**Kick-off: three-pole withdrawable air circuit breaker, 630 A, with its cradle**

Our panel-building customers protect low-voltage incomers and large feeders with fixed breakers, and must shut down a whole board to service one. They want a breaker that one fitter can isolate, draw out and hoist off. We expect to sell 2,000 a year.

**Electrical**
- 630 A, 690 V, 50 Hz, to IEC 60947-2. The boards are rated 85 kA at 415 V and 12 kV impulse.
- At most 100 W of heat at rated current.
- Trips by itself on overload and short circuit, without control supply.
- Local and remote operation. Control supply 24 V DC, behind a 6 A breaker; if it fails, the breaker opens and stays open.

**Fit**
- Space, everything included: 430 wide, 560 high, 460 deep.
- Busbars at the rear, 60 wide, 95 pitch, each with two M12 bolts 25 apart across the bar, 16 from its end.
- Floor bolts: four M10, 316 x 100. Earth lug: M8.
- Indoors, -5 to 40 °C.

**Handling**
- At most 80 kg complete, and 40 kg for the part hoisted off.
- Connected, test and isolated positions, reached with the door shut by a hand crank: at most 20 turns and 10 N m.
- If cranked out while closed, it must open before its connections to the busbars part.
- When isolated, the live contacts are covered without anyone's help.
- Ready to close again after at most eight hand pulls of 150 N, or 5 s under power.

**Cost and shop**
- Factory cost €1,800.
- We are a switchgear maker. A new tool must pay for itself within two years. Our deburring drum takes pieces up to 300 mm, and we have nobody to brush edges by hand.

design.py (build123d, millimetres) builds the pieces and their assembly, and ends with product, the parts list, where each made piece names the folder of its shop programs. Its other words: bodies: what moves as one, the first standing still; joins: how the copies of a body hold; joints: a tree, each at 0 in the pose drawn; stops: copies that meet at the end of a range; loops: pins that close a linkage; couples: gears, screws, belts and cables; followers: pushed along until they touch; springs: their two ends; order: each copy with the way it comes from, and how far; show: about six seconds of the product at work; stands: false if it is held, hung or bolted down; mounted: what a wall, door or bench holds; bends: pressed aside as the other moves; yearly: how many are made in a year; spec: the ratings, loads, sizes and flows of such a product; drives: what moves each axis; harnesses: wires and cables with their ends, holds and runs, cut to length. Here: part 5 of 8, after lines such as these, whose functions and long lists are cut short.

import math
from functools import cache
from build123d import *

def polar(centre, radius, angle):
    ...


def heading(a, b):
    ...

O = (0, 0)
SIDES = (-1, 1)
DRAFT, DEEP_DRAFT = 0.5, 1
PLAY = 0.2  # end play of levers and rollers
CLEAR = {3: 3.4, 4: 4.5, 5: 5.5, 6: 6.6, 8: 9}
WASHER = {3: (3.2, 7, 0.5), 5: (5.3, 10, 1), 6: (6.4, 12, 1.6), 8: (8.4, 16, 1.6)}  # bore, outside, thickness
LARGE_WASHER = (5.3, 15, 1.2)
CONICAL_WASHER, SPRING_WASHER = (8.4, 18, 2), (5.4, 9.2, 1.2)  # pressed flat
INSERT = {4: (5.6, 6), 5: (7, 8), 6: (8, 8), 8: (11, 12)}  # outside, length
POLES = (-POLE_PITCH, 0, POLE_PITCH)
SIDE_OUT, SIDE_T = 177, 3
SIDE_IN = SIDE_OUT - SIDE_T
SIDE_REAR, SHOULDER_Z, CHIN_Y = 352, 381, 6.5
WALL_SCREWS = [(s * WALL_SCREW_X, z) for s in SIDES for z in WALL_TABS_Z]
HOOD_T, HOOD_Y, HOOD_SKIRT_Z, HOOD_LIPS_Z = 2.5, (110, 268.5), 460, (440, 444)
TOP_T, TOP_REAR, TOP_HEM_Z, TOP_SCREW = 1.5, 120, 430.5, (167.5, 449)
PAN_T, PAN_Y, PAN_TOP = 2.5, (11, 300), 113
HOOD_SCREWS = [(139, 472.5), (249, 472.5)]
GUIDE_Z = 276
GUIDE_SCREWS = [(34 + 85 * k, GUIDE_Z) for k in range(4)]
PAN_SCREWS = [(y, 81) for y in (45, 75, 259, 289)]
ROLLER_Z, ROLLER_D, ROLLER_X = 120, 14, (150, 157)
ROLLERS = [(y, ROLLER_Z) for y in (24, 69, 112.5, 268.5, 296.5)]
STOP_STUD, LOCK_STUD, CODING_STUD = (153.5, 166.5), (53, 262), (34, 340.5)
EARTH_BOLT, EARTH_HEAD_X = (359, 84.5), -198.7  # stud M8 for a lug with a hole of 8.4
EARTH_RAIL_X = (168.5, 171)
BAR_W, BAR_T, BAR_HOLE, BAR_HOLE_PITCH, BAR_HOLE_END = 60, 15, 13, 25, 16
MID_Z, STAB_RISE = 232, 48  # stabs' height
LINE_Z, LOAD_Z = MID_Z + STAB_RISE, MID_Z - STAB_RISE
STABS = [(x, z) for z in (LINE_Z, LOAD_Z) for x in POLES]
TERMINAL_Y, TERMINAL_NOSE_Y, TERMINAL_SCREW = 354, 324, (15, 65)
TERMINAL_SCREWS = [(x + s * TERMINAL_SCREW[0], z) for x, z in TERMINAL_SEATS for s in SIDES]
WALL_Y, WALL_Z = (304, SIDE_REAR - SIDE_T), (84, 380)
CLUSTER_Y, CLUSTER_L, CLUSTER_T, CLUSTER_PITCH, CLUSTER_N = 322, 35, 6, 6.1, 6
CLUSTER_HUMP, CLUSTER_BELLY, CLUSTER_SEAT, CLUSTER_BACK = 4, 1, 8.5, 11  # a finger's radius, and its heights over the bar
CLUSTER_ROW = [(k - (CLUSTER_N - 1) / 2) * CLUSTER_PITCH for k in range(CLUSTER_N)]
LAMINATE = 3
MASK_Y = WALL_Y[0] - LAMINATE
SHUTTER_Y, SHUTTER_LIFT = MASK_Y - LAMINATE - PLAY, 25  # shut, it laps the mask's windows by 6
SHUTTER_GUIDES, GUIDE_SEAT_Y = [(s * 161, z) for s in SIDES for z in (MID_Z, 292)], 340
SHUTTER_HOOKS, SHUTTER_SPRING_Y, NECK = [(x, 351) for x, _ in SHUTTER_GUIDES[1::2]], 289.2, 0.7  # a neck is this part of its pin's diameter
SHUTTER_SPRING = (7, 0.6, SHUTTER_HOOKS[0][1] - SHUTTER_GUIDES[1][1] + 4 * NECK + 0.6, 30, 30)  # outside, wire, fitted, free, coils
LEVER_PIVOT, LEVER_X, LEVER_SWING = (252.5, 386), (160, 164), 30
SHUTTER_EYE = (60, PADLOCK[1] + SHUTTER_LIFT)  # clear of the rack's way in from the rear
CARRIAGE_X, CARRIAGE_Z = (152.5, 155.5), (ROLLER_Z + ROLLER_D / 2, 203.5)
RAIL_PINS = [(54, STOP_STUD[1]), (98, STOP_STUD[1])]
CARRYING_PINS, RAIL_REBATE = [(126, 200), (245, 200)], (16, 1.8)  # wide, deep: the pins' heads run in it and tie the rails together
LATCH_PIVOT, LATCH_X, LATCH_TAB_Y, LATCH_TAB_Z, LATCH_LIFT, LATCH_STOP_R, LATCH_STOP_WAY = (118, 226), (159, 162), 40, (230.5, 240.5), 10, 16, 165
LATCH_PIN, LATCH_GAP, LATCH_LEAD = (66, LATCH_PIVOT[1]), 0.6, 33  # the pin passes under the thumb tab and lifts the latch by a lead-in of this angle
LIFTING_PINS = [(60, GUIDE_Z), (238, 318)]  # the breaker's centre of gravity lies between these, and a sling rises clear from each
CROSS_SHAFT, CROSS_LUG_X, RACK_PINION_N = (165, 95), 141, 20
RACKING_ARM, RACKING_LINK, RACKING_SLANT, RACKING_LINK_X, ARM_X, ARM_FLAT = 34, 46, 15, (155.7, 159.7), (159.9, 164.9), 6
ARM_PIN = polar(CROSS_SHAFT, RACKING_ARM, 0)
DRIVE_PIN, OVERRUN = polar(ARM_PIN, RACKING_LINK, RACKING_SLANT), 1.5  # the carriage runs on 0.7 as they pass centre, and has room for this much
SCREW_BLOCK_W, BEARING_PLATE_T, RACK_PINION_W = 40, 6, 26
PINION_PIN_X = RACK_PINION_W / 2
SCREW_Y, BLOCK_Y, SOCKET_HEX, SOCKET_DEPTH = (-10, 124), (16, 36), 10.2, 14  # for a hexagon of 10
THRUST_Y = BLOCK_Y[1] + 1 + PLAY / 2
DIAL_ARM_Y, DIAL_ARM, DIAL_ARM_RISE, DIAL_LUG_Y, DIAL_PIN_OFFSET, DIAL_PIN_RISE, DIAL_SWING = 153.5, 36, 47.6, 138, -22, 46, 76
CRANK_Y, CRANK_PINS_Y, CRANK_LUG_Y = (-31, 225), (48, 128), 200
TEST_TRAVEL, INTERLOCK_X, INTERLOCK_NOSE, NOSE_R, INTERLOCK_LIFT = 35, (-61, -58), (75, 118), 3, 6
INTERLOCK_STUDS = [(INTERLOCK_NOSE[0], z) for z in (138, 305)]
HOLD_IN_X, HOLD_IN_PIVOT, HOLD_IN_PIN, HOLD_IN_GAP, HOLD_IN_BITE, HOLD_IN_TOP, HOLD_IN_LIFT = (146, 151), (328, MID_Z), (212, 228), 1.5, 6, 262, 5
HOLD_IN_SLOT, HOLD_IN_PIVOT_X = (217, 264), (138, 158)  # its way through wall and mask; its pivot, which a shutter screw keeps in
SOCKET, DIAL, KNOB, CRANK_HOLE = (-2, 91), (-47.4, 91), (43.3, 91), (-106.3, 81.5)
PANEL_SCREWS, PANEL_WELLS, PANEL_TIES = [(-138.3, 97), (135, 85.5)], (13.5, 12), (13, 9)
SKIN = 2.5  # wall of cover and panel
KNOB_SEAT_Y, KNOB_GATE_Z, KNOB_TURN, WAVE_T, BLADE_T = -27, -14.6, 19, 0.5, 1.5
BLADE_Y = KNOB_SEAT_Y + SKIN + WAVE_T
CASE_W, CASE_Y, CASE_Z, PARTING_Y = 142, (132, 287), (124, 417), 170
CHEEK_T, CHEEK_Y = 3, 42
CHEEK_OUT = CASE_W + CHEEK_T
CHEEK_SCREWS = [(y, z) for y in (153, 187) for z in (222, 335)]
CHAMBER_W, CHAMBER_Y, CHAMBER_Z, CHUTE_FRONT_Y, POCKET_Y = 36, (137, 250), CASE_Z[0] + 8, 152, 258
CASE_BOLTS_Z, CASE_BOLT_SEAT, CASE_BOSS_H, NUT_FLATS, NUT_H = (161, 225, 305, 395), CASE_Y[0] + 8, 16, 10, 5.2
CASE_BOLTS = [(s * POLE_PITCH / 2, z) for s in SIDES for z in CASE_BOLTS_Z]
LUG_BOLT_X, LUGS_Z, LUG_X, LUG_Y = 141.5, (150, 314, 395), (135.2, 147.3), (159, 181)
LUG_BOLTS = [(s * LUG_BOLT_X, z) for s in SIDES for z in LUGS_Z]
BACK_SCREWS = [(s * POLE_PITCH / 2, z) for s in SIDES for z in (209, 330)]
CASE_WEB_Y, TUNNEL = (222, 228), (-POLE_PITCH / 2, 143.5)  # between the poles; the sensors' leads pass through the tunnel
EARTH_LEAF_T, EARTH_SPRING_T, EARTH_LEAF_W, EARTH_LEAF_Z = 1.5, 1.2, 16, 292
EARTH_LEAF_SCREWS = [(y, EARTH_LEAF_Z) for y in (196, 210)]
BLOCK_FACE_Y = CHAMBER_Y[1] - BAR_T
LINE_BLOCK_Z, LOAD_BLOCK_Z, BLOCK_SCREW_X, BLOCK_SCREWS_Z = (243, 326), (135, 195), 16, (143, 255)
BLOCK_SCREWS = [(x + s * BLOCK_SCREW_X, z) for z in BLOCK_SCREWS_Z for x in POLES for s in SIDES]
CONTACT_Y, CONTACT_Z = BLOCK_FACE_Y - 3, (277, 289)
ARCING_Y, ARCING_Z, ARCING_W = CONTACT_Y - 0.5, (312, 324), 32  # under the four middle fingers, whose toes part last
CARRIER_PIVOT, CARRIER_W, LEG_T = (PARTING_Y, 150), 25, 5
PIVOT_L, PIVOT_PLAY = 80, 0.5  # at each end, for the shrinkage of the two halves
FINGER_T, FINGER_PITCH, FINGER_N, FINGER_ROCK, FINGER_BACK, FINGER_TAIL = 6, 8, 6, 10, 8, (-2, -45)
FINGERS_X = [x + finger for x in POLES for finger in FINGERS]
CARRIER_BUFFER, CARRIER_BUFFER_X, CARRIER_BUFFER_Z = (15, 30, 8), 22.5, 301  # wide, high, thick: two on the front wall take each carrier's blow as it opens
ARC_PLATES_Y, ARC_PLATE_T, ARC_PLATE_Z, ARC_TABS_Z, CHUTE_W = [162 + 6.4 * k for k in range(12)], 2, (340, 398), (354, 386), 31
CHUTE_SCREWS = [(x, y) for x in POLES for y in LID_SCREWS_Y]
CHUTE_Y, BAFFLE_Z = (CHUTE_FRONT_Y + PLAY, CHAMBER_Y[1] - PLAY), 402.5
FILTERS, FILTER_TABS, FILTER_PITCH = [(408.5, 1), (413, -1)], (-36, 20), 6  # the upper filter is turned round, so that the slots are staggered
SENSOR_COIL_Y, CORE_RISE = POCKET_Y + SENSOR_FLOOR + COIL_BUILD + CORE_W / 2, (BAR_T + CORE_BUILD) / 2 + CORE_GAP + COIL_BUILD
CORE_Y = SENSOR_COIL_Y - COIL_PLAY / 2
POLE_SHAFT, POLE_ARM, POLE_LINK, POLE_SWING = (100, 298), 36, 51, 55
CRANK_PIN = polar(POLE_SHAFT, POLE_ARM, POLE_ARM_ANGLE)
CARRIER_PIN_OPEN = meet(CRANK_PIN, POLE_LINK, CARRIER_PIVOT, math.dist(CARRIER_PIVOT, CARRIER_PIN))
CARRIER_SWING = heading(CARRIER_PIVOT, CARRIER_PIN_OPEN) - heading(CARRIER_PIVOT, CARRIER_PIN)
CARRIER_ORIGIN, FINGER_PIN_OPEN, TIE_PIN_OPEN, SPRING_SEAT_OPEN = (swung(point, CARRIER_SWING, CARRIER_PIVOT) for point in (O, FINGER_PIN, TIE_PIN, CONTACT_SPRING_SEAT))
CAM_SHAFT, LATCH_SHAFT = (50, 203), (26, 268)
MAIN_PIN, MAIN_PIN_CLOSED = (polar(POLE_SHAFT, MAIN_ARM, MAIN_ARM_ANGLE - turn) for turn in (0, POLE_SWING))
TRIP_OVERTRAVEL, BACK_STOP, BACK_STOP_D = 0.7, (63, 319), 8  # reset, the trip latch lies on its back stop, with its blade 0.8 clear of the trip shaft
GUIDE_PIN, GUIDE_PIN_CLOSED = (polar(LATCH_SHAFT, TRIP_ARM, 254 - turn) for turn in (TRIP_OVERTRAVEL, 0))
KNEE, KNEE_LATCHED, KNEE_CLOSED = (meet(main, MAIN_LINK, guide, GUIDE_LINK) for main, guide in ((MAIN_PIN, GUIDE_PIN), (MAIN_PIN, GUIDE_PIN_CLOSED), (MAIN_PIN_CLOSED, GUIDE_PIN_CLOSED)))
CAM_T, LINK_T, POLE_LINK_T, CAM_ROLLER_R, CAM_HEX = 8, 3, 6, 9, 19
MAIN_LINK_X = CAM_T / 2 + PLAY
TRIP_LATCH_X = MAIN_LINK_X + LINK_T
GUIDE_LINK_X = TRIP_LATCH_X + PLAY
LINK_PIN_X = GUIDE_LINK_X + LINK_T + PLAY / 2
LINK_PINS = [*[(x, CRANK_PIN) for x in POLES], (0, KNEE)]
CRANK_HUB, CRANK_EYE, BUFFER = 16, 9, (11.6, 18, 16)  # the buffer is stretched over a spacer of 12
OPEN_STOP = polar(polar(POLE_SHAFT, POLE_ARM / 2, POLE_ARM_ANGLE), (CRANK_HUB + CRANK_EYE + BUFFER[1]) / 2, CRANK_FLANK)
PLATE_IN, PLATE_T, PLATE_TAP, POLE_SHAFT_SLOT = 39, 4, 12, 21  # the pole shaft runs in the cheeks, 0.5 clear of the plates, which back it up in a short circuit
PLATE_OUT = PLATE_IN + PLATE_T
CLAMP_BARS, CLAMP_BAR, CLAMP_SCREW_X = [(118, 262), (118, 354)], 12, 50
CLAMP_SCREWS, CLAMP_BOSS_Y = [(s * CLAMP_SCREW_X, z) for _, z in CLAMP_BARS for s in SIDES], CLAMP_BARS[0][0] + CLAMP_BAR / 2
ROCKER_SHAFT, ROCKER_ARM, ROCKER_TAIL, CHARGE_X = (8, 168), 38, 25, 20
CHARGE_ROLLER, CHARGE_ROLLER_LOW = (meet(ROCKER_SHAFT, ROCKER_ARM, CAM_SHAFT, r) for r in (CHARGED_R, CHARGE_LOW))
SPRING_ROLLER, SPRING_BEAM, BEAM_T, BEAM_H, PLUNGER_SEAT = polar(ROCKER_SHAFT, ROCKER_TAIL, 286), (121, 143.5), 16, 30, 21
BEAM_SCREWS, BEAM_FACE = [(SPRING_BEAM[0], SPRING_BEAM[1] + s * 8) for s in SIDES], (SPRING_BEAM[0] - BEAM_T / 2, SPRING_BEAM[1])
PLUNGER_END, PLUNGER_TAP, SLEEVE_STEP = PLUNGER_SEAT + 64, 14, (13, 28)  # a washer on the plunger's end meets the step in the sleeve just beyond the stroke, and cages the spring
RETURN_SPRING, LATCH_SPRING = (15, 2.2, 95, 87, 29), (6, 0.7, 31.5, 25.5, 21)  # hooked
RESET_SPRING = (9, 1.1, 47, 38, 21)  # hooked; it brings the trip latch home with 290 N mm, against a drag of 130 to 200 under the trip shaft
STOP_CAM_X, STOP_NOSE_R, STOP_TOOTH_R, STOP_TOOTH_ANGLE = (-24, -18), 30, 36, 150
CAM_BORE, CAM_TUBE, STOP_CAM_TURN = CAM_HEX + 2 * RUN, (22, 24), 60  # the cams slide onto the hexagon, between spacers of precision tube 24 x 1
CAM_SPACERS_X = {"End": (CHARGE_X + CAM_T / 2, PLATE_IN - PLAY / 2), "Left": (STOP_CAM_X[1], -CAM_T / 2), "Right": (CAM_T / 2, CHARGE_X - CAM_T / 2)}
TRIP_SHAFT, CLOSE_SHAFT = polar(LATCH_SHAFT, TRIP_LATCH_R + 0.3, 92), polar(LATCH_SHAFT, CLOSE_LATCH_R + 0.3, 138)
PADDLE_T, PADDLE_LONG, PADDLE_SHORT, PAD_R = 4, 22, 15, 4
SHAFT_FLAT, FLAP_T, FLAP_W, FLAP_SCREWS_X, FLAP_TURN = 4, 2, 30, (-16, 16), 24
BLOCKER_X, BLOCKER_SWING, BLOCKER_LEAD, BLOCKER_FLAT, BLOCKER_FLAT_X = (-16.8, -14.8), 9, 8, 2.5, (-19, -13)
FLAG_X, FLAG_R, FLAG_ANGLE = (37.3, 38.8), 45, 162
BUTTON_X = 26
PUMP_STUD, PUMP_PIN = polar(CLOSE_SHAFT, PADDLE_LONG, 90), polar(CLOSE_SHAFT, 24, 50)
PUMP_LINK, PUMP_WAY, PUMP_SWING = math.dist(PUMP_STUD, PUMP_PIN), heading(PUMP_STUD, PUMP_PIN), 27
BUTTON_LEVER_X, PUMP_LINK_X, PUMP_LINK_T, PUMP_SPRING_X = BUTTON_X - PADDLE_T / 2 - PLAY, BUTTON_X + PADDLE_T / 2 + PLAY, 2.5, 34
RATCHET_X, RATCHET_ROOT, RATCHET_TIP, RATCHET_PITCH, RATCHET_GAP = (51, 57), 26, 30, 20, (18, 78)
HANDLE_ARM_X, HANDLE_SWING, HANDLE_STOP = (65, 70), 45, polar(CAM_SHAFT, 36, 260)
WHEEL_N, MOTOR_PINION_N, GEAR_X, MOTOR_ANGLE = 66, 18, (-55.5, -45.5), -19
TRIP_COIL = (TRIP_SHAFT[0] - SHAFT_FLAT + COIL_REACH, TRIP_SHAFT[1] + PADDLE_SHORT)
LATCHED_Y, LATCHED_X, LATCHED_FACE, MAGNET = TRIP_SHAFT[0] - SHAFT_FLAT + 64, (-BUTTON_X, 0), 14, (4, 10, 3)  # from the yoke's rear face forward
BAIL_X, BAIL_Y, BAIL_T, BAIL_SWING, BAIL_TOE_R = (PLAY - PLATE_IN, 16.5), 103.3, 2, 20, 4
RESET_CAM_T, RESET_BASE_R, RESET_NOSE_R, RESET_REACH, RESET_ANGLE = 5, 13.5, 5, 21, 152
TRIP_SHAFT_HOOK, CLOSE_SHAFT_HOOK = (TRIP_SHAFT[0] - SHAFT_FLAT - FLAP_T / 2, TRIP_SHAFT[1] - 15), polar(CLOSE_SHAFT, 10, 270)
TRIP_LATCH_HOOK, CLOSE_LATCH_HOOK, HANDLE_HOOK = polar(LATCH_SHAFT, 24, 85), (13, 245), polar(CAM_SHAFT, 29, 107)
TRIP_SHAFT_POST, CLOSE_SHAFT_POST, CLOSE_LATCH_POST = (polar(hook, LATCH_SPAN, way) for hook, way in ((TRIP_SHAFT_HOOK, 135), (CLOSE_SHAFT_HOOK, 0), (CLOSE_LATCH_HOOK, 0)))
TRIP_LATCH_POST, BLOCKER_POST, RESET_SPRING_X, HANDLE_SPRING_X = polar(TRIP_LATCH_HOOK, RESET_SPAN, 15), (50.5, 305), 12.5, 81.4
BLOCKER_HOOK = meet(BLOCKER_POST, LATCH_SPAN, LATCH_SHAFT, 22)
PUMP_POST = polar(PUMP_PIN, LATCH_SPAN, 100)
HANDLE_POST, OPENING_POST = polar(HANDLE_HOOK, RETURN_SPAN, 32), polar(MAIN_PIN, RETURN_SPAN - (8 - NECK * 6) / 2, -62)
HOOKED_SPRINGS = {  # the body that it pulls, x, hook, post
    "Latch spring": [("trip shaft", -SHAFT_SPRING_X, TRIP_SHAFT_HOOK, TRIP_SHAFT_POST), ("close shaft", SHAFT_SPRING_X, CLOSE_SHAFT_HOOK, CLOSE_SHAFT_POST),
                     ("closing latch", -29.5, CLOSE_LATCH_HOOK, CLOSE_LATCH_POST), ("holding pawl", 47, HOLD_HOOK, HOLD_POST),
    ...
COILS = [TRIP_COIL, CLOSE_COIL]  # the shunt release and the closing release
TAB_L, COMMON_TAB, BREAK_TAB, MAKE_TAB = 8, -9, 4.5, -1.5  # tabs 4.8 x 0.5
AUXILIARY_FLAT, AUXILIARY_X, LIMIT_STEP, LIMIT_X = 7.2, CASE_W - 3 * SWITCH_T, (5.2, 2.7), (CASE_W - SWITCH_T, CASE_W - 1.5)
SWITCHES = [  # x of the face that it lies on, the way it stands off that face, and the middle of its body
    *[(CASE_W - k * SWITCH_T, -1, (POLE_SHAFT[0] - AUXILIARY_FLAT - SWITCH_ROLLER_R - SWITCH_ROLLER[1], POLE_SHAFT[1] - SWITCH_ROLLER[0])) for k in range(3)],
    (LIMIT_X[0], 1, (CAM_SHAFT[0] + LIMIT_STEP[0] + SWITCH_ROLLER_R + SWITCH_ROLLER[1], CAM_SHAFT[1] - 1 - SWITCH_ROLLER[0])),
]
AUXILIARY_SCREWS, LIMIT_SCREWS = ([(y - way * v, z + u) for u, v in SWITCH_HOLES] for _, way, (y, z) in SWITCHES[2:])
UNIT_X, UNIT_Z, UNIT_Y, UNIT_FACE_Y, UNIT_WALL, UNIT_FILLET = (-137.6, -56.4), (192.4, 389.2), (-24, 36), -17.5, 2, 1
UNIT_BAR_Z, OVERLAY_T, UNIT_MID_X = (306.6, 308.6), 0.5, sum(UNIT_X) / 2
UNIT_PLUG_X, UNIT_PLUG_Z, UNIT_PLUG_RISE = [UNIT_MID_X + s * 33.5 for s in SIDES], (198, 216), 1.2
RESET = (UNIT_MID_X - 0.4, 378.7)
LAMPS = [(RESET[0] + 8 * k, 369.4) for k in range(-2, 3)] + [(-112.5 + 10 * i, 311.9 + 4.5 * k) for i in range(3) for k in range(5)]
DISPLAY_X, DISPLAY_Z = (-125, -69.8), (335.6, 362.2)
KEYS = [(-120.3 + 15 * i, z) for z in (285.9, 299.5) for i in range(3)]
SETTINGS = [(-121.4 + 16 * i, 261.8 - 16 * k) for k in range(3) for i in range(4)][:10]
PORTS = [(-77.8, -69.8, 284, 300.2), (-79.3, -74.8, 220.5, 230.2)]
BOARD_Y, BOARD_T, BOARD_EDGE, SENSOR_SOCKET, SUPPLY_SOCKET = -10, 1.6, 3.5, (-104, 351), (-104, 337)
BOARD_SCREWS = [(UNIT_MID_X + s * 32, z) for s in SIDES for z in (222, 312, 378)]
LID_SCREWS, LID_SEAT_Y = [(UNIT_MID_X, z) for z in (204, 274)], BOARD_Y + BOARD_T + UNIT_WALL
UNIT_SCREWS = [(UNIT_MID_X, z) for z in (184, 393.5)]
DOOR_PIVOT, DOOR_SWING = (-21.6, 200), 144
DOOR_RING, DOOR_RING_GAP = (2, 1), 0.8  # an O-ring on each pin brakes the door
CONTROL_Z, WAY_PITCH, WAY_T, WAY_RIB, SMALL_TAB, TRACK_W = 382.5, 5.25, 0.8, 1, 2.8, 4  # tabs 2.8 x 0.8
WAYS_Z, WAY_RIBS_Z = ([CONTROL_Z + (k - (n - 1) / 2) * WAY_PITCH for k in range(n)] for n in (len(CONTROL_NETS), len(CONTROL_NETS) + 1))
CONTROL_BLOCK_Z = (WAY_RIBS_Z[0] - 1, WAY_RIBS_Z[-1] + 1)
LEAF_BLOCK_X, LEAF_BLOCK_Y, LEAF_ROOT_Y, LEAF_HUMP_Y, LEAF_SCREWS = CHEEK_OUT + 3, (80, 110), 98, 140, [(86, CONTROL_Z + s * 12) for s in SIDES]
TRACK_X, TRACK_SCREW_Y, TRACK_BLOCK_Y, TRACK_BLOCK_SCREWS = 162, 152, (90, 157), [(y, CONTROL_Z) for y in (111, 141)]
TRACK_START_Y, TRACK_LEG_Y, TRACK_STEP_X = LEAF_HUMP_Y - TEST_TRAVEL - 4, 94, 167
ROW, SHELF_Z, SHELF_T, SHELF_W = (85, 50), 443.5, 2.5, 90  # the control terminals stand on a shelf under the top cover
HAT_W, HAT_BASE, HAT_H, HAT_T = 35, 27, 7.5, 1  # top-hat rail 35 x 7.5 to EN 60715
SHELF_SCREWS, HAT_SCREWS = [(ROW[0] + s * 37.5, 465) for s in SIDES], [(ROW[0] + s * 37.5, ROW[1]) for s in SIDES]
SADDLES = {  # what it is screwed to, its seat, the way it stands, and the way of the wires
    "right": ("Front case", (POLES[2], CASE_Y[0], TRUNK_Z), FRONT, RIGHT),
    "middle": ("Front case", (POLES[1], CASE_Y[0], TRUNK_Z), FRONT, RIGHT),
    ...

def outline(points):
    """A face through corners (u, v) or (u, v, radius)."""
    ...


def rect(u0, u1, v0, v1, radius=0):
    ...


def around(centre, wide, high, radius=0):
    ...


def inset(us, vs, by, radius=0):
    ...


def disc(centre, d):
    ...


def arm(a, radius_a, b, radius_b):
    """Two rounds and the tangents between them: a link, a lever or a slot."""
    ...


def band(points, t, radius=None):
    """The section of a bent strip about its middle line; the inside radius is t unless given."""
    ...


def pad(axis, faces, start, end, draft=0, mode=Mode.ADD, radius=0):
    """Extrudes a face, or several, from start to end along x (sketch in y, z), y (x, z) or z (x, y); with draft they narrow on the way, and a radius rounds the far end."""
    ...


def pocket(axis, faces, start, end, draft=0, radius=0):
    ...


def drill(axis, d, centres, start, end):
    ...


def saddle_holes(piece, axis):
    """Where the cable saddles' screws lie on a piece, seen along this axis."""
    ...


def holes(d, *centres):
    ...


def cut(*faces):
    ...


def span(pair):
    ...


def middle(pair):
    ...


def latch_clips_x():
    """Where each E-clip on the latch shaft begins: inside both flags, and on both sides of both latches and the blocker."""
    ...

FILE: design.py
# ---------------------------------------------------------------- Trip unit

def unit_openings():
    rounds = [(RESET, 6), *[(at, 2.2) for at in LAMPS], *[(at, 10.4) for at in KEYS], *[(at, 5.6) for at in SETTINGS]]
    return [rect(*DISPLAY_X, *DISPLAY_Z, 1.5), *[rect(*port, 0.5) for port in PORTS], *[disc(at, d) for at, d in rounds]]


def make_trip_unit_case():
    front, back = UNIT_Y
    inside = UNIT_FACE_Y + UNIT_WALL
    with BuildPart() as case:
        pad("y", rect(*UNIT_X, *UNIT_Z), back, front, DRAFT)
        pocket("y", inset(UNIT_X, UNIT_Z, UNIT_WALL, 2.2), back, inside, DEEP_DRAFT, UNIT_FILLET)
        pocket("y", inset(UNIT_X, (UNIT_BAR_Z[1] - SKIN, UNIT_Z[1]), SKIN, 1.2), front, UNIT_FACE_Y, DRAFT, UNIT_FILLET)
        pocket("y", inset(UNIT_X, (UNIT_Z[0], UNIT_BAR_Z[0] + SKIN), SKIN, 1.2), front, UNIT_FACE_Y, DRAFT, UNIT_FILLET)
        pocket("y", rect(UNIT_X[0] - 1, UNIT_X[1] + 1, 287.3, UNIT_BAR_Z[0]), front, front + 4, DRAFT)  # finger notches for the door
        pad("y", rect(*UNIT_PLUG_X, *UNIT_PLUG_Z), UNIT_FACE_Y, UNIT_FACE_Y - UNIT_PLUG_RISE, DRAFT)
        pocket("y", inset(UNIT_PLUG_X, UNIT_PLUG_Z, 1.5, 1), inside, inside - UNIT_PLUG_RISE, 1)
        pad("y", [disc(centre, 6.2) for centre in BOARD_SCREWS + LID_SCREWS], inside - UNIT_PLUG_RISE, BOARD_Y, DRAFT)
        drill("y", 2.4, BOARD_SCREWS + LID_SCREWS, inside - 1, BOARD_Y)
        with BuildSketch(Plane.XZ.offset(-inside)):
            add(unit_openings())
        extrude(amount=UNIT_WALL, mode=Mode.SUBTRACT)
        drill("x", 2, [DOOR_PIVOT], *UNIT_X)
    return case.part


def overlay(zs):
    with BuildPart() as foil:
        with BuildSketch():
            add(inset((UNIT_X[0] + SKIN, UNIT_X[1] - SKIN), zs, UNIT_FILLET + PLAY / 2))
            cut(*unit_openings())
        extrude(amount=OVERLAY_T)
    return foil.part


def make_display_overlay():
    return overlay((UNIT_BAR_Z[1], UNIT_Z[1] - SKIN))


def make_settings_overlay():
    return overlay((UNIT_PLUG_Z[1], UNIT_BAR_Z[0]))


def make_settings_door():
    """About its two pins, which sit in the case's rim; its arms pass the rating plug."""
    half = span(UNIT_X) / 2 - SKIN - PLAY
    with BuildPart() as door:
        pad("x", [rect(-1, 1, 0, UNIT_BAR_Z[0] - DOOR_PIVOT[1] - PLAY), disc(O, 4.4)], -half, half)
        pad("y", [around((s * (half - 2), 100), 2, 6) for s in SIDES], 1, UNIT_FACE_Y - OVERLAY_T - DOOR_PIVOT[0], DRAFT)  # feet that stand on the overlay
        pocket("y", around(O, span(UNIT_PLUG_X) + 2 * PLAY, 2 * (UNIT_PLUG_Z[1] - DOOR_PIVOT[1]), 1), -3, 3)
        drill("x", 2.1, [O], -half, half)
        for s in SIDES:
            pocket("x", around(O, 6, 6), s * (half + PLAY - DOOR_RING_GAP), s * half)
    return door.part


def make_trip_unit_lid():
    back = UNIT_Y[1]
    with BuildPart() as lid:
        with BuildSketch(Plane.XZ.offset(-back - UNIT_WALL)):
            add([rect(*UNIT_X, *UNIT_Z), arm(UNIT_SCREWS[0], 6, UNIT_SCREWS[1], 6)])
            cut(around((UNIT_MID_X - 6, 341), 42, 48, 6))  # for the plugs
        extrude(amount=UNIT_WALL)
        for centre in UNIT_SCREWS:
            pad("y", disc(centre, 9), back + UNIT_WALL, CHEEK_Y, DRAFT)
        drill("y", CLEAR[4], UNIT_SCREWS, back, CHEEK_Y)
        pad("y", [disc(centre, 10.6) for centre in LID_SCREWS], back, BOARD_Y + BOARD_T, DRAFT)  # wells that reach the board
        pocket("y", [disc(centre, 7.4) for centre in LID_SCREWS], back + UNIT_WALL, LID_SEAT_Y, DRAFT)
        drill("y", CLEAR[3], LID_SCREWS, BOARD_Y, LID_SEAT_Y)
    return lid.part


def make_trip_unit_board():
    with BuildPart() as board:
        with BuildSketch():
            add(inset(UNIT_X, UNIT_Z, BOARD_EDGE, 2))
            holes(3.2, *BOARD_SCREWS, *LID_SCREWS)
        extrude(amount=BOARD_T)
    return board.part


def key_cap(d):
    """A rubber key that stands on the board by its skirt, over a tactile switch."""
    skirt, top = BOARD_Y - UNIT_FACE_Y - UNIT_WALL, BOARD_Y - UNIT_FACE_Y + OVERLAY_T + 0.8
    with BuildPart() as key:
        revolve(Plane.XZ * outline([(0, 1.8), (d / 2 - 1.3, 1.8), (d / 2 - 1, 3.2), (d / 2, 3.2), (d / 2 + 0.3, 0), (d / 2 + 1.2, 0), (d / 2 + 1, skirt), (d / 2, skirt), (d / 2 - 0.1, top, 0.6), (0, top)]), Axis.Z)
    return key.part


def make_key():
    return key_cap(10)


def make_reset_key():
    return key_cap(5.6)


# ---------------------------------------------------------------- Control contacts and terminals

def make_leaf_block():
    with BuildPart() as block:
        pad("x", rect(*LEAF_BLOCK_Y, *CONTROL_BLOCK_Z, 1), CHEEK_OUT, LEAF_BLOCK_X, 1)
        pad("x", around((LEAF_ROOT_Y, CONTROL_Z), 6, span(CONTROL_BLOCK_Z) - 2 * PLAY, 1), CHEEK_OUT, CASE_W - 1, 1)  # lines the cheek's notch
        pad("x", [around((LEAF_ROOT_Y + 3, z), 14, WAY_RIB) for z in WAY_RIBS_Z], LEAF_BLOCK_X, LEAF_BLOCK_X + 3, 1)
        pocket("x", [around((LEAF_ROOT_Y, z), WAY_T, SMALL_TAB - 0.1) for z in WAYS_Z], CASE_W - 1, CASE_W + 2)
        pocket("x", [around((LEAF_ROOT_Y + 0.6, z), 2.6, SMALL_TAB + 0.6) for z in WAYS_Z], LEAF_BLOCK_X, CASE_W + 2, 1)
        drill("x", CLEAR[4], LEAF_SCREWS, CHEEK_OUT, LEAF_BLOCK_X)
    return block.part


def make_control_leaf():
    """Its tab is pressed through the block into the breaker."""
    back, hump = LEAF_BLOCK_X + WAY_T / 2, TRACK_X - WAY_T / 2 + 0.3
    line = [(CASE_W - 1 - TAB_L, LEAF_ROOT_Y), (back, LEAF_ROOT_Y), (back, 122), (hump, LEAF_HUMP_Y - 1.5), (hump, LEAF_HUMP_Y + 1.5), (hump - 2.5, LEAF_HUMP_Y + 6)]
    with BuildPart() as leaf:
        extrude(band(line, WAY_T, 2 * WAY_T), SMALL_TAB / 2, both=True)
    return leaf.part


def make_track_block():
    (front, rear), bed = TRACK_BLOCK_Y, TRACK_X + WAY_T
    with BuildPart() as block:
        pad("x", rect(front, rear, *CONTROL_BLOCK_Z, 1), SIDE_IN, bed, 1)
        pocket("x", inset((front, TRACK_START_Y), CONTROL_BLOCK_Z, -1), bed, TRACK_STEP_X, 1)
        pad("x", [around((middle(TRACK_BLOCK_Y), z), span(TRACK_BLOCK_Y) - 3, WAY_RIB) for z in WAY_RIBS_Z], TRACK_STEP_X, TRACK_X - 1.7, 1)
        pocket("x", inset((TRACK_START_Y + 1, TRACK_SCREW_Y), CONTROL_BLOCK_Z, SKIN, 1.5), SIDE_IN, bed + SKIN, 1, SKIN / 2)
        pocket("x", inset((front, TRACK_START_Y + 8), CONTROL_BLOCK_Z, SKIN, 1), SIDE_IN, TRACK_STEP_X + SKIN, 1)
        pad("x", [disc(screw, 10) for screw in TRACK_BLOCK_SCREWS], bed + SKIN, SIDE_IN, 1)
        drill("x", INSERT[4][0], TRACK_BLOCK_SCREWS, SIDE_IN, SIDE_IN - INSERT[4][1] - 0.5)
        pocket("x", [around((TRACK_LEG_Y, z), WAY_T + PLAY, TRACK_W + 0.1) for z in WAYS_Z], TRACK_STEP_X, TRACK_STEP_X + SKIN)
        drill("x", 1.7, [(TRACK_SCREW_Y, z) for z in WAYS_Z], bed, bed + 7)
    return block.part


def make_control_track():
    """A ramp lifts the leaf onto it; its rear end is a tab."""
    x, end = TRACK_X + WAY_T / 2, TRACK_BLOCK_Y[1]
    with BuildPart() as track:
        extrude(band([(TRACK_STEP_X + SKIN, TRACK_LEG_Y), (x + 3, TRACK_LEG_Y), (x, TRACK_START_Y), (x, end)], WAY_T), TRACK_W / 2, both=True)
        pad("x", rect(end, end + TAB_L, -SMALL_TAB / 2, SMALL_TAB / 2), TRACK_X, TRACK_X + WAY_T)
        drill("x", 2.3, [(TRACK_SCREW_Y, 0)], TRACK_X, TRACK_X + WAY_T)
    return track.part


def make_terminal_shelf():
    y, z = HOOD_Y[0] - SHELF_T / 2, SHELF_Z - SHELF_T / 2
    with BuildPart() as shelf:
        pad("x", band([(ROW[1] - HAT_BASE / 2, z), (y, z), (y, SHELF_SCREWS[0][1] + 10)], SHELF_T), ROW[0] - SHELF_W / 2, ROW[0] + SHELF_W / 2)
        drill("y", CLEAR[4], SHELF_SCREWS, HOOD_Y[0] - SHELF_T, HOOD_Y[0])
        drill("z", 4, HAT_SCREWS, SHELF_Z - SHELF_T, SHELF_Z)
    return shelf.part


# ---------------------------------------------------------------- Places

def at_x(x, centre=O, turn=0, way=1):
    """A piece's z points along x, or against it; its x points along y, turned about x."""
    return Plane((x, *centre), (0, *polar(O, 1, turn)), (way, 0, 0)).location


def at_y(y, centre=O, turn=0, way=-1):
    """A piece's z points to the front, or the rear; its x points along x, turned as seen from the front."""
    u, v = polar(O, 1, turn)
    return Plane((centre[0], y, centre[1]), (u, 0, v), (0, way, 0)).location


def along(x, start, angle):
    """A piece's z points from start at that angle about x."""
    return Plane((x, *start), (1, 0, 0), (0, *polar(O, 1, angle))).location


def outward(x, *centres, turn=0):
    """All on the left side, then all on the right, pointing away from the middle."""
    return [at_x(s * x, centre, turn, s) for s in SIDES for centre in centres]


def inward(x, *centres, turn=0):
    return [at_x(s * x, centre, turn, -s) for s in SIDES for centre in centres]


def frontward(y, *centres):
    return [at_y(y, centre) for centre in centres]


def rearward(y, *centres):
    return [at_y(y, centre, way=1) for centre in centres]


def pair(centre):
    return [(s * centre[0], centre[1]) for s in SIDES]


def hooked(name, wire, post_d):
    """Each spring's first hook lies in the neck of its post."""
    return [along(x, polar(post, -(NECK * post_d + wire) / 2, heading(post, hook)), heading(post, hook)) * Rot(Z=90) for _, x, hook, post in HOOKED_SPRINGS[name]]


def in_coils(z):
    """That far along the axes of the shunt release and the closing release."""
    return [at_y(y + z, (BUTTON_X, height), way=1) for y, height in COILS]


def in_latched(z):
    """That far along the axes of the actuator and the undervoltage release, whose yokes are turned end for end."""
    return [at_y(LATCHED_Y - z, (x, TRIP_COIL[1]), back) for x, back in zip(LATCHED_X, (180, 90))]


def on_saddles(z):
    return [Plane(seat, Vector(way).cross(Vector(up)), up).offset(z).location for _, seat, up, way in SADDLES.values()]


HERE = [Location()]
SIDE_SCREWS = [*HOOD_SCREWS, *PAN_SCREWS, *ROLLERS]
CLUSTER_FINGERS = [(x + finger, z, up) for x, z in STABS for up in SIDES for finger in CLUSTER_ROW]
PINION_TURN = MOTOR_ANGLE + 180 + 180 / MOTOR_PINION_N
EARTH_CONTACTS = [Location((s * CHEEK_OUT, 0, EARTH_LEAF_Z), (0, 90 - 90 * s, 0)) for s in SIDES]
CLIP_GAP, DOWN = PLAY / 2, 270  # E-clips go on from above
CASE_SADDLES = len(saddle_holes("Front case", "y"))
PLACES = {
    # Cradle frame
    "Left side": HERE,
    "Right side": HERE,
    "Top cover": HERE,
    "Arc hood": HERE,
    "Hood nut": inward(SIDE_IN - HOOD_T, *HOOD_SCREWS),
    "Base pan": HERE,
    "Pan nut": inward(SIDE_IN - PAN_T, *PAN_SCREWS),
    "Door catch": HERE,
    "Guide strip": [Location((s * SIDE_IN, 0, GUIDE_Z), (0, 90 - 90 * s, 0)) for s in SIDES],
    "Left earth rail": HERE,
    "Right earth rail": HERE,
    "Guide nut": inward(EARTH_RAIL_X[0], *GUIDE_SCREWS),
    "Guide washer": outward(SIDE_OUT, *GUIDE_SCREWS),
    "Guide screw": outward(SIDE_OUT + WASHER[6][2], *GUIDE_SCREWS),
    "Roller stud": inward(SIDE_IN, *ROLLERS),
    "Carriage roller": inward(ROLLER_X[1], *ROLLERS),
    "Roller clip": inward(ROLLER_X[0] - CLIP_GAP, *ROLLERS, turn=DOWN),
    "Stop stud": inward(SIDE_IN, STOP_STUD),
    "Lock stud": inward(SIDE_IN, LOCK_STUD),
    "Coding stud": inward(SIDE_IN, CODING_STUD)[1:],
    "Side washer": outward(SIDE_OUT, *SIDE_SCREWS) + [at_x(SIDE_OUT, CODING_STUD)],
    "Side screw": outward(SIDE_OUT + WASHER[6][2], *SIDE_SCREWS) + [at_x(SIDE_OUT + WASHER[6][2], CODING_STUD)],
    "Stud washer": outward(SIDE_OUT, STOP_STUD, LOCK_STUD),
    "Stud screw": outward(SIDE_OUT + WASHER[5][2], STOP_STUD, LOCK_STUD),
    "Top washer": frontward(-TOP_T, *pair(TOP_SCREW)),
    "Top screw": frontward(-TOP_T - WASHER[5][2], *pair(TOP_SCREW)),
    "Earth bolt": [at_x(EARTH_HEAD_X, EARTH_BOLT, way=-1)],
    "Earth washer": [at_x(x, EARTH_BOLT) for x in (EARTH_HEAD_X, -SIDE_OUT - WASHER[8][2])],
    "Earth nut": [at_x(-SIDE_OUT - WASHER[8][2], EARTH_BOLT, way=-1), at_x(-SIDE_IN, EARTH_BOLT)],
    # Rear wall, terminals and shutter
    "Rear wall": HERE,
    "Wall insert": rearward(WALL_Y[1], *WALL_SCREWS),
    "Wall washer": rearward(SIDE_REAR, *WALL_SCREWS),
    "Wall screw": rearward(SIDE_REAR + WASHER[6][2], *WALL_SCREWS),
    "Terminal": [Location((x, 0, z), (0, 0 if z > MID_Z else 180, 0)) for x, z in STABS],
    "Terminal insert": rearward(TERMINAL_Y, *TERMINAL_SCREWS),
    "Terminal washer": rearward(TERMINAL_Y + BAR_T, *TERMINAL_SCREWS),
    "Terminal screw": rearward(TERMINAL_Y + BAR_T + WASHER[8][2], *TERMINAL_SCREWS),
    "Cluster finger": [at_x(x, (CLUSTER_Y, z + up * BAR_T / 2), 90 - 90 * up) for x, z, up in CLUSTER_FINGERS],
    "Cluster spring": [along(x, (CLUSTER_Y, z + up * (BAR_T / 2 + CLUSTER_SEAT)), 90 * up) for x, z, up in CLUSTER_FINGERS],
    "Cluster cage": frontward(CLUSTER_Y, *STABS),
    "Shutter mask": [at_y(WALL_Y[0])],
    "Shutter": [at_y(SHUTTER_Y + LAMINATE)],
    "Shutter guide": frontward(MASK_Y, *SHUTTER_GUIDES[::2]),
    "Shutter post": frontward(MASK_Y, *SHUTTER_GUIDES[1::2]),
    "Shutter hook": frontward(SHUTTER_Y, *SHUTTER_HOOKS),
    "Shutter eye": frontward(SHUTTER_Y, SHUTTER_EYE),
    "Shutter spring": [Pos(x, SHUTTER_SPRING_Y, z - (4 * NECK + SHUTTER_SPRING[1]) / 2) for x, z in SHUTTER_GUIDES[1::2]],
    "Shutter screw": rearward(GUIDE_SEAT_Y, *SHUTTER_GUIDES),
    "Shutter lever": [at_x(s * middle(LEVER_X), LEVER_PIVOT) for s in SIDES],
    "Lever stud": inward(SIDE_IN, LEVER_PIVOT),
    "Lever clip": inward(LEVER_X[0] - CLIP_GAP, LEVER_PIVOT, turn=DOWN),
    "Lever washer": outward(SIDE_OUT, LEVER_PIVOT),
    "Lever screw": outward(SIDE_OUT + WASHER[8][2], LEVER_PIVOT),
    # Carriage, rails and racking drive
    "Carriage": HERE,
    "Left rail": HERE,
    "Right rail": HERE,
    "Rail pin": inward(CARRIAGE_X[0], *RAIL_PINS),
    "Drive pin": outward(CARRIAGE_X[1], DRIVE_PIN),
    "Latch stud": outward(CARRIAGE_X[1], LATCH_PIVOT),
    "Latch stop": outward(CARRIAGE_X[0] + 5, polar(LATCH_PIVOT, LATCH_STOP_R, LATCH_STOP_WAY), turn=LATCH_STOP_WAY - 90),
    "Left rail latch": [Pos(0, *LATCH_PIVOT)],
    "Right rail latch": [Pos(0, *LATCH_PIVOT)],
    "Rail latch clip": outward(LATCH_X[1] + CLIP_GAP, LATCH_PIVOT, turn=DOWN),
    "Screw block": [at_y(BLOCK_Y[1], SOCKET)],
    "Bearing plate": [at_x(SOCKET[0] + s * (SCREW_BLOCK_W + BEARING_PLATE_T) / 2) for s in SIDES],
    "Pinion bush": [at_x(SOCKET[0] + s * SCREW_BLOCK_W / 2, CROSS_SHAFT, way=-s) for s in SIDES],
    "Screw bush": frontward(BLOCK_Y[0], SOCKET) + rearward(BLOCK_Y[1], SOCKET),
    "Racking screw": rearward(SCREW_Y[0], SOCKET),
    "Thrust nut": rearward(THRUST_Y, SOCKET),
    "Rack": [Pos(SOCKET[0], 0, 0)],
    "Rack pinion": [at_x(SOCKET[0], CROSS_SHAFT)],
    "Pinion pin": [along(SOCKET[0] + PINION_PIN_X, CROSS_SHAFT, 0)],
    "Cross shaft": [at_x(0, CROSS_SHAFT)],
    "Cross shaft bush": outward(CROSS_LUG_X, CROSS_SHAFT),
    "Cross shaft clip": outward(CROSS_LUG_X + 1 + CLIP_GAP, CROSS_SHAFT, turn=DOWN),
    "Racking arm": [at_x(s * middle(ARM_X), CROSS_SHAFT) for s in SIDES],
    "Arm pin": inward(ARM_X[0], ARM_PIN),
    "Arm washer": outward(ARM_X[1], CROSS_SHAFT),
    "Arm screw": outward(ARM_X[1] + 1.6, CROSS_SHAFT),
    "Racking link": [at_x(s * middle(RACKING_LINK_X), DRIVE_PIN) for s in SIDES],
    "Hold-in hook": [at_x(s * middle(HOLD_IN_X)) for s in SIDES],
    "Hold-in pivot": outward(HOLD_IN_PIVOT_X[0], HOLD_IN_PIVOT),
    "Hold-in pin": outward(HOLD_IN_X[0], HOLD_IN_PIN),
    "Dial pin": [along(DIAL[0] + DIAL_PIN_OFFSET, polar(CROSS_SHAFT, 8, 180 - DIAL_PIN_RISE), 180 - DIAL_PIN_RISE)],
    "Dial rod": [Location((DIAL[0], 0, DIAL[1]), (0, DIAL_ARM_RISE - 180, 0))],
    "Position dial": [Pos(DIAL[0], 0, DIAL[1])],
    "Interlock cam": HERE,
    "Interlock rod": HERE,
    "Interlock stud": [at_x(-PLATE_OUT, stud, way=-1) for stud in INTERLOCK_STUDS],
    "Interlock clip": [at_x(INTERLOCK_X[0] - CLIP_GAP, stud, DOWN, -1) for stud in INTERLOCK_STUDS],
    "Racking panel": HERE,
    "Panel screw": frontward(PAN_Y[0] - SKIN, *PANEL_SCREWS),
    "Lock knob": [Pos(KNOB[0], 0, KNOB[1])],
    "Lock washer": frontward(BLADE_Y, KNOB),
    "Lock blade": [at_y(BLADE_Y + BLADE_T, KNOB, -KNOB_TURN)],
    "Lock screw": rearward(BLADE_Y + BLADE_T, KNOB),
    "Crank grip": [at_y(CRANK_PINS_Y[0], CRANK_HOLE, 90, 1)],
    "Crank arm": [Location((CRANK_HOLE[0], CRANK_PINS_Y[0], CRANK_HOLE[1]), (0, 0, 90))],
    "Crank shank": rearward(CRANK_PINS_Y[1], CRANK_HOLE),
    "Crank grip pin": [Pos(CRANK_HOLE[0], CRANK_PINS_Y[0], CRANK_HOLE[1])],
    "Crank shank pin": [Pos(CRANK_HOLE[0], CRANK_PINS_Y[1], CRANK_HOLE[1])],
    # Breaker cases and poles
    "Rear case": HERE,
    "Front case": HERE,
    "Case washer": frontward(CASE_BOLT_SEAT, *CASE_BOLTS) + frontward(LUG_Y[0], *LUG_BOLTS),
    "Case bolt": frontward(CASE_BOLT_SEAT - WASHER[6][2], *CASE_BOLTS),
    "Lug bolt": frontward(LUG_Y[0] - WASHER[6][2], *LUG_BOLTS),
    "Case nut": rearward(CASE_WEB_Y[1], *CASE_BOLTS) + rearward(LUG_Y[1], *LUG_BOLTS),
    "Back plate": [at_y(CASE_Y[1] + LAMINATE)],
    "Back screw": rearward(CASE_Y[1] + LAMINATE, *BACK_SCREWS),
    "Left cheek": HERE,
    "Right cheek": HERE,
    "Cheek insert": outward(CASE_W, *CHEEK_SCREWS),
    "Cheek screw": outward(CHEEK_OUT, *CHEEK_SCREWS),
    "Carrying pin": outward(CHEEK_OUT, *CARRYING_PINS),
    "Latch pin": outward(CHEEK_OUT, LATCH_PIN),
    "Lifting pin": outward(CHEEK_OUT, *LIFTING_PINS),
    "Hold-in pad": [at_x(s * (CHEEK_OUT + HOLD_IN_X[1]) / 2) for s in SIDES],
    "Earth leaf": EARTH_CONTACTS,
    "Earth spring": EARTH_CONTACTS,
    "Earth leaf screw": outward(CHEEK_OUT + EARTH_SPRING_T + EARTH_LEAF_T, *EARTH_LEAF_SCREWS),
    "Stab": [at_x(x, (CHAMBER_Y[1], z)) for x, z in STABS],
    "Line block": [at_y(CHAMBER_Y[1], (x, LINE_BLOCK_Z[0])) for x in POLES],
    "Load block": [at_y(CHAMBER_Y[1], (x, LOAD_BLOCK_Z[0])) for x in POLES],
    "Block washer": rearward(POCKET_Y, *BLOCK_SCREWS),
    "Block screw": rearward(POCKET_Y + CONICAL_WASHER[2], *BLOCK_SCREWS),
    "Fixed contact": [at_y(BLOCK_FACE_Y, (x, middle(CONTACT_Z))) for x in POLES],
    "Arcing contact": [at_y(BLOCK_FACE_Y, (x, middle(ARCING_Z))) for x in POLES],
    "Arc runner": [at_x(x) for x in POLES],
    "Carrier": [at_x(x, CARRIER_ORIGIN, CARRIER_SWING) for x in POLES],
    "Carrier buffer": rearward(CHAMBER_Y[0], *[(x + s * CARRIER_BUFFER_X, CARRIER_BUFFER_Z) for x in POLES for s in SIDES]),
    "Carrier leg": [at_x(x + s * (CARRIER_W + LEG_T / 2), CARRIER_ORIGIN, CARRIER_SWING) for x in POLES for s in SIDES],

    "Carrier pivot": [at_x(x - PIVOT_L / 2, CARRIER_PIVOT) for x in POLES],
    "Carrier pin": [at_x(x - 30, pin) for x in POLES for pin in (CARRIER_PIN_OPEN, TIE_PIN_OPEN)],
    "Finger pin": [at_x(x - 30, FINGER_PIN_OPEN) for x in POLES],
    "Gas seal": [at_x(x, CARRIER_ORIGIN, CARRIER_SWING) for x in POLES],
    "Contact finger": [at_x(x, FINGER_PIN_OPEN, CARRIER_SWING - FINGER_ROCK) for x in FINGERS_X],
    "Finger tip": [at_x(x, FINGER_PIN_OPEN, CARRIER_SWING - FINGER_ROCK) for x in FINGERS_X],
    "Contact spring": [along(x, SPRING_SEAT_OPEN, CARRIER_SWING) for x in FINGERS_X],
    "Arc plate": [at_y(y, (x, 0)) for x in POLES for y in ARC_PLATES_Y],
    "Front runner": [Pos(x, 0, 0) for x in POLES],
    "Chute wall": [at_x(x + s * (CHUTE_W + LAMINATE / 2)) for x in POLES for s in SIDES],
    "Chute baffle": [Pos(x, 0, BAFFLE_Z) for x in POLES],
    "Chute filter": [Location((x, middle(CHUTE_Y), z), (0, 0, 90 - 90 * way)) for x in POLES for z, way in FILTERS],
    "Chute lid": [Pos(x, 0, CASE_Z[1]) for x in POLES],
    "Chute screw": [Pos(x, y, CASE_Z[1] + LAMINATE) for x, y in CHUTE_SCREWS],
    "Sensor case": rearward(POCKET_Y, *STABS[3:]),
    "Sensor winding": [at_x(x, (SENSOR_COIL_Y, LOAD_Z + s * CORE_RISE)) for x in POLES for s in SIDES],
    "Sensor core": [at_y(CORE_Y, (x, LOAD_Z), turn) for x in POLES for turn in (180, 0)],
    "Sensor potting": rearward(POCKET_Y, *STABS[3:]),
    # Pole shaft and toggle
    "Pole shaft": [at_x(0, POLE_SHAFT)],
    "Pole shaft bush": inward(CASE_W, POLE_SHAFT),
    "Pole crank": [at_x(x, POLE_SHAFT) for x in POLES],
    "Reset cam": [at_x(BAIL_X[1] - BAIL_T / 2, POLE_SHAFT, RESET_ANGLE)],
    "Pole link": [at_x(x + s * (MAIN_LINK_X + POLE_LINK_T / 2), CRANK_PIN, heading(CRANK_PIN, CARRIER_PIN_OPEN)) for x in POLES for s in SIDES],
    "Link pin": [at_x(x - LINK_PIN_X, pin) for x, pin in LINK_PINS],
    "Link clip": [at_x(x + LINK_PIN_X, pin, DOWN) for x, pin in LINK_PINS] + [at_x(-GUIDE_LINK_X, MAIN_PIN, 180, -1)],
    "Main link": [at_x(s * (MAIN_LINK_X + LINK_T / 2), KNEE, heading(KNEE, MAIN_PIN)) for s in SIDES],
    "Guide link": [at_x(s * (GUIDE_LINK_X + LINK_T / 2), KNEE, heading(KNEE, GUIDE_PIN)) for s in SIDES],
    "Main pin": [at_x(GUIDE_LINK_X, MAIN_PIN, way=-1)],
    "Cam roller": [at_x(0, KNEE), at_x(CHARGE_X, CHARGE_ROLLER), at_x(CHARGE_X, SPRING_ROLLER)],
    "Opening buffer": [at_x(-BUFFER[2] / 2, OPEN_STOP)],
    "Switch": [at_x(x, centre, 90, way) for x, way, centre in SWITCHES],
    "Switch lever": [at_x(x, centre, 90, way) for x, way, centre in SWITCHES],
    "Auxiliary switch screw": [at_x(AUXILIARY_X, centre, way=-1) for centre in AUXILIARY_SCREWS],
    "Limit switch screw": [at_x(LIMIT_X[0], centre, way=-1) for centre in LIMIT_SCREWS],
    # Stored-energy mechanism
    "Left plate": [at_x(-PLATE_OUT)],
    "Right plate": [at_x(PLATE_IN)],
    "Plate spacer": [at_x(0, OPEN_STOP)],
    "Spring beam": [Pos(0, *SPRING_BEAM)],
    "Latch shaft": [at_x(0, LATCH_SHAFT)],
    "Plate screw": outward(PLATE_OUT, *BEAM_SCREWS, OPEN_STOP),
    "Latch shaft washer": outward(PLATE_OUT, LATCH_SHAFT),
    "Latch shaft screw": outward(PLATE_OUT + LARGE_WASHER[2], LATCH_SHAFT),
    "Latch clip": [at_x(x, LATCH_SHAFT, 180) for x in latch_clips_x()],
    "Clamp bar": [Pos(0, *bar) for bar in CLAMP_BARS],
    "Clamp insert": frontward(CLAMP_BOSS_Y, *CLAMP_SCREWS),
    "Clamp screw": frontward(CLAMP_BOSS_Y - CLAMP_BAR, *CLAMP_SCREWS),
    "Cam shaft": [at_x(0, CAM_SHAFT)],
    "Cam shaft bush": outward(PLATE_OUT, CAM_SHAFT),
    "Drive cam": [at_x(0, CAM_SHAFT)],
    "Charge cam": [at_x(CHARGE_X, CAM_SHAFT)],
    "Stop cam": [at_x(STOP_CAM_X[0], CAM_SHAFT, STOP_CAM_TURN)],
    "End cam spacer": outward(CAM_SPACERS_X["End"][0], CAM_SHAFT),
    "Left cam spacer": [at_x(CAM_SPACERS_X["Left"][0], CAM_SHAFT)],
    "Right cam spacer": [at_x(CAM_SPACERS_X["Right"][0], CAM_SHAFT)],
    "Ratchet": [at_x(RATCHET_X[0], CAM_SHAFT)],
    "Ratchet key": [at_x(0, CAM_SHAFT)],
    "Closing latch": [at_x(STOP_CAM_X[0], LATCH_SHAFT)],
    "Close blocker": [at_x(BLOCKER_X[0], LATCH_SHAFT)],
    "Trip latch": [at_x(s * (MAIN_LINK_X + LINK_T / 2), LATCH_SHAFT) for s in SIDES],
    "Trip latch hub": [at_x(0, LATCH_SHAFT)],
    "Back stop": [at_x(0, BACK_STOP)],
    "Guide pin": outward(TRIP_LATCH_X, GUIDE_PIN),
    "Trip shaft": [at_x(0, TRIP_SHAFT)],
    "Close shaft": [at_x(0, CLOSE_SHAFT)],
    "Close paddle": [at_x(BUTTON_X, CLOSE_SHAFT)],
    "Button lever": [at_x(BUTTON_LEVER_X - PADDLE_T, CLOSE_SHAFT)],
    "Button lever clip": [at_x(BUTTON_LEVER_X - PADDLE_T - CLIP_GAP, CLOSE_SHAFT, DOWN, -1)],
    "Anti-pump stud": [at_x(BUTTON_LEVER_X, PUMP_STUD)],
    "Anti-pump link": [at_x(PUMP_LINK_X + PUMP_LINK_T / 2, PUMP_STUD, PUMP_WAY)],
    "Anti-pump clip": [at_x(PUMP_LINK_X + PUMP_LINK_T + CLIP_GAP, PUMP_STUD, DOWN)],
    "Anti-pump pin": [at_x(PUMP_SPRING_X, PUMP_PIN)],
    "Anti-pump post": [at_x(PUMP_SPRING_X - 0.6 * 4 + 12, PUMP_POST, way=-1)],
    "Trip flap": frontward(TRIP_SHAFT[0] - SHAFT_FLAT, (0, TRIP_SHAFT[1])),
    "Flap screw": frontward(TRIP_SHAFT[0] - SHAFT_FLAT - FLAP_T, *[(x, TRIP_SHAFT[1]) for x in FLAP_SCREWS_X]),
    "Rocker shaft": [at_x(0, ROCKER_SHAFT)],
    "Rocker bush": inward(PLATE_IN, ROCKER_SHAFT),
    "Rocker plate": [at_x(CHARGE_X + s * (MAIN_LINK_X + PLATE_T / 2), ROCKER_SHAFT) for s in SIDES],
    "Rocker roller pin": [at_x(FLAG_X[1], CHARGE_ROLLER, way=-1)],
    "Rocker eye pin": [at_x(CHARGE_X - 8, SPRING_ROLLER)],
    "Spring plunger": [along(CHARGE_X, (SPRING_ROLLER[0], SPRING_BEAM[1]), 0)],
    "Spring sleeve": [along(CHARGE_X, BEAM_FACE, 180)],
    "Strut washer": [along(CHARGE_X, (SPRING_ROLLER[0] + PLUNGER_END, SPRING_BEAM[1]), 0)],
    "Strut screw": [along(CHARGE_X, (SPRING_ROLLER[0] + PLUNGER_END + WASHER[6][2], SPRING_BEAM[1]), 0)],
    "Closing spring": [along(CHARGE_X, BEAM_FACE, 180)],
    "Latch spring": hooked("Latch spring", LATCH_SPRING[1], 4),
    "Reset spring": hooked("Reset spring", RESET_SPRING[1], 4),
    "Return spring": hooked("Return spring", RETURN_SPRING[1], 6),
    "Latch hook": [at_x(BUTTON_X - PADDLE_T / 2, CLOSE_SHAFT_HOOK), at_x(STOP_CAM_X[0] + 4, CLOSE_LATCH_HOOK, way=-1)],
    "Shaft spring post": [at_x(-PLATE_OUT, TRIP_SHAFT_POST), at_x(PLATE_OUT, CLOSE_SHAFT_POST, way=-1)],
    "Closing latch post": [at_x(-PLATE_OUT, CLOSE_LATCH_POST)],
    "Trip latch hook": [at_x(RESET_SPRING_X + 0.6 * 4 - 25, TRIP_LATCH_HOOK)],
    "Trip latch post": [at_x(RESET_SPRING_X - 0.6 * 4 + 35, TRIP_LATCH_POST, way=-1)],
    "Blocker hook": [at_x(BLOCKER_X[0] - 0.3, BLOCKER_HOOK)],
    "Blocker post": [at_x(-PLATE_OUT - 1.1, BLOCKER_POST)],
    "Opening post": [at_x(-PLATE_OUT, OPENING_POST)],
    "Handle hook": [at_x(HANDLE_ARM_X[0], HANDLE_HOOK)],
    "Handle post": [at_x(PLATE_OUT, HANDLE_POST)],
    "Position flag": [Location((0, *LATCH_SHAFT), (FLAG_ANGLE, 0, 0))],
    "Spring flag": [Location((0, *LATCH_SHAFT), (FLAG_ANGLE, 0, 0))],
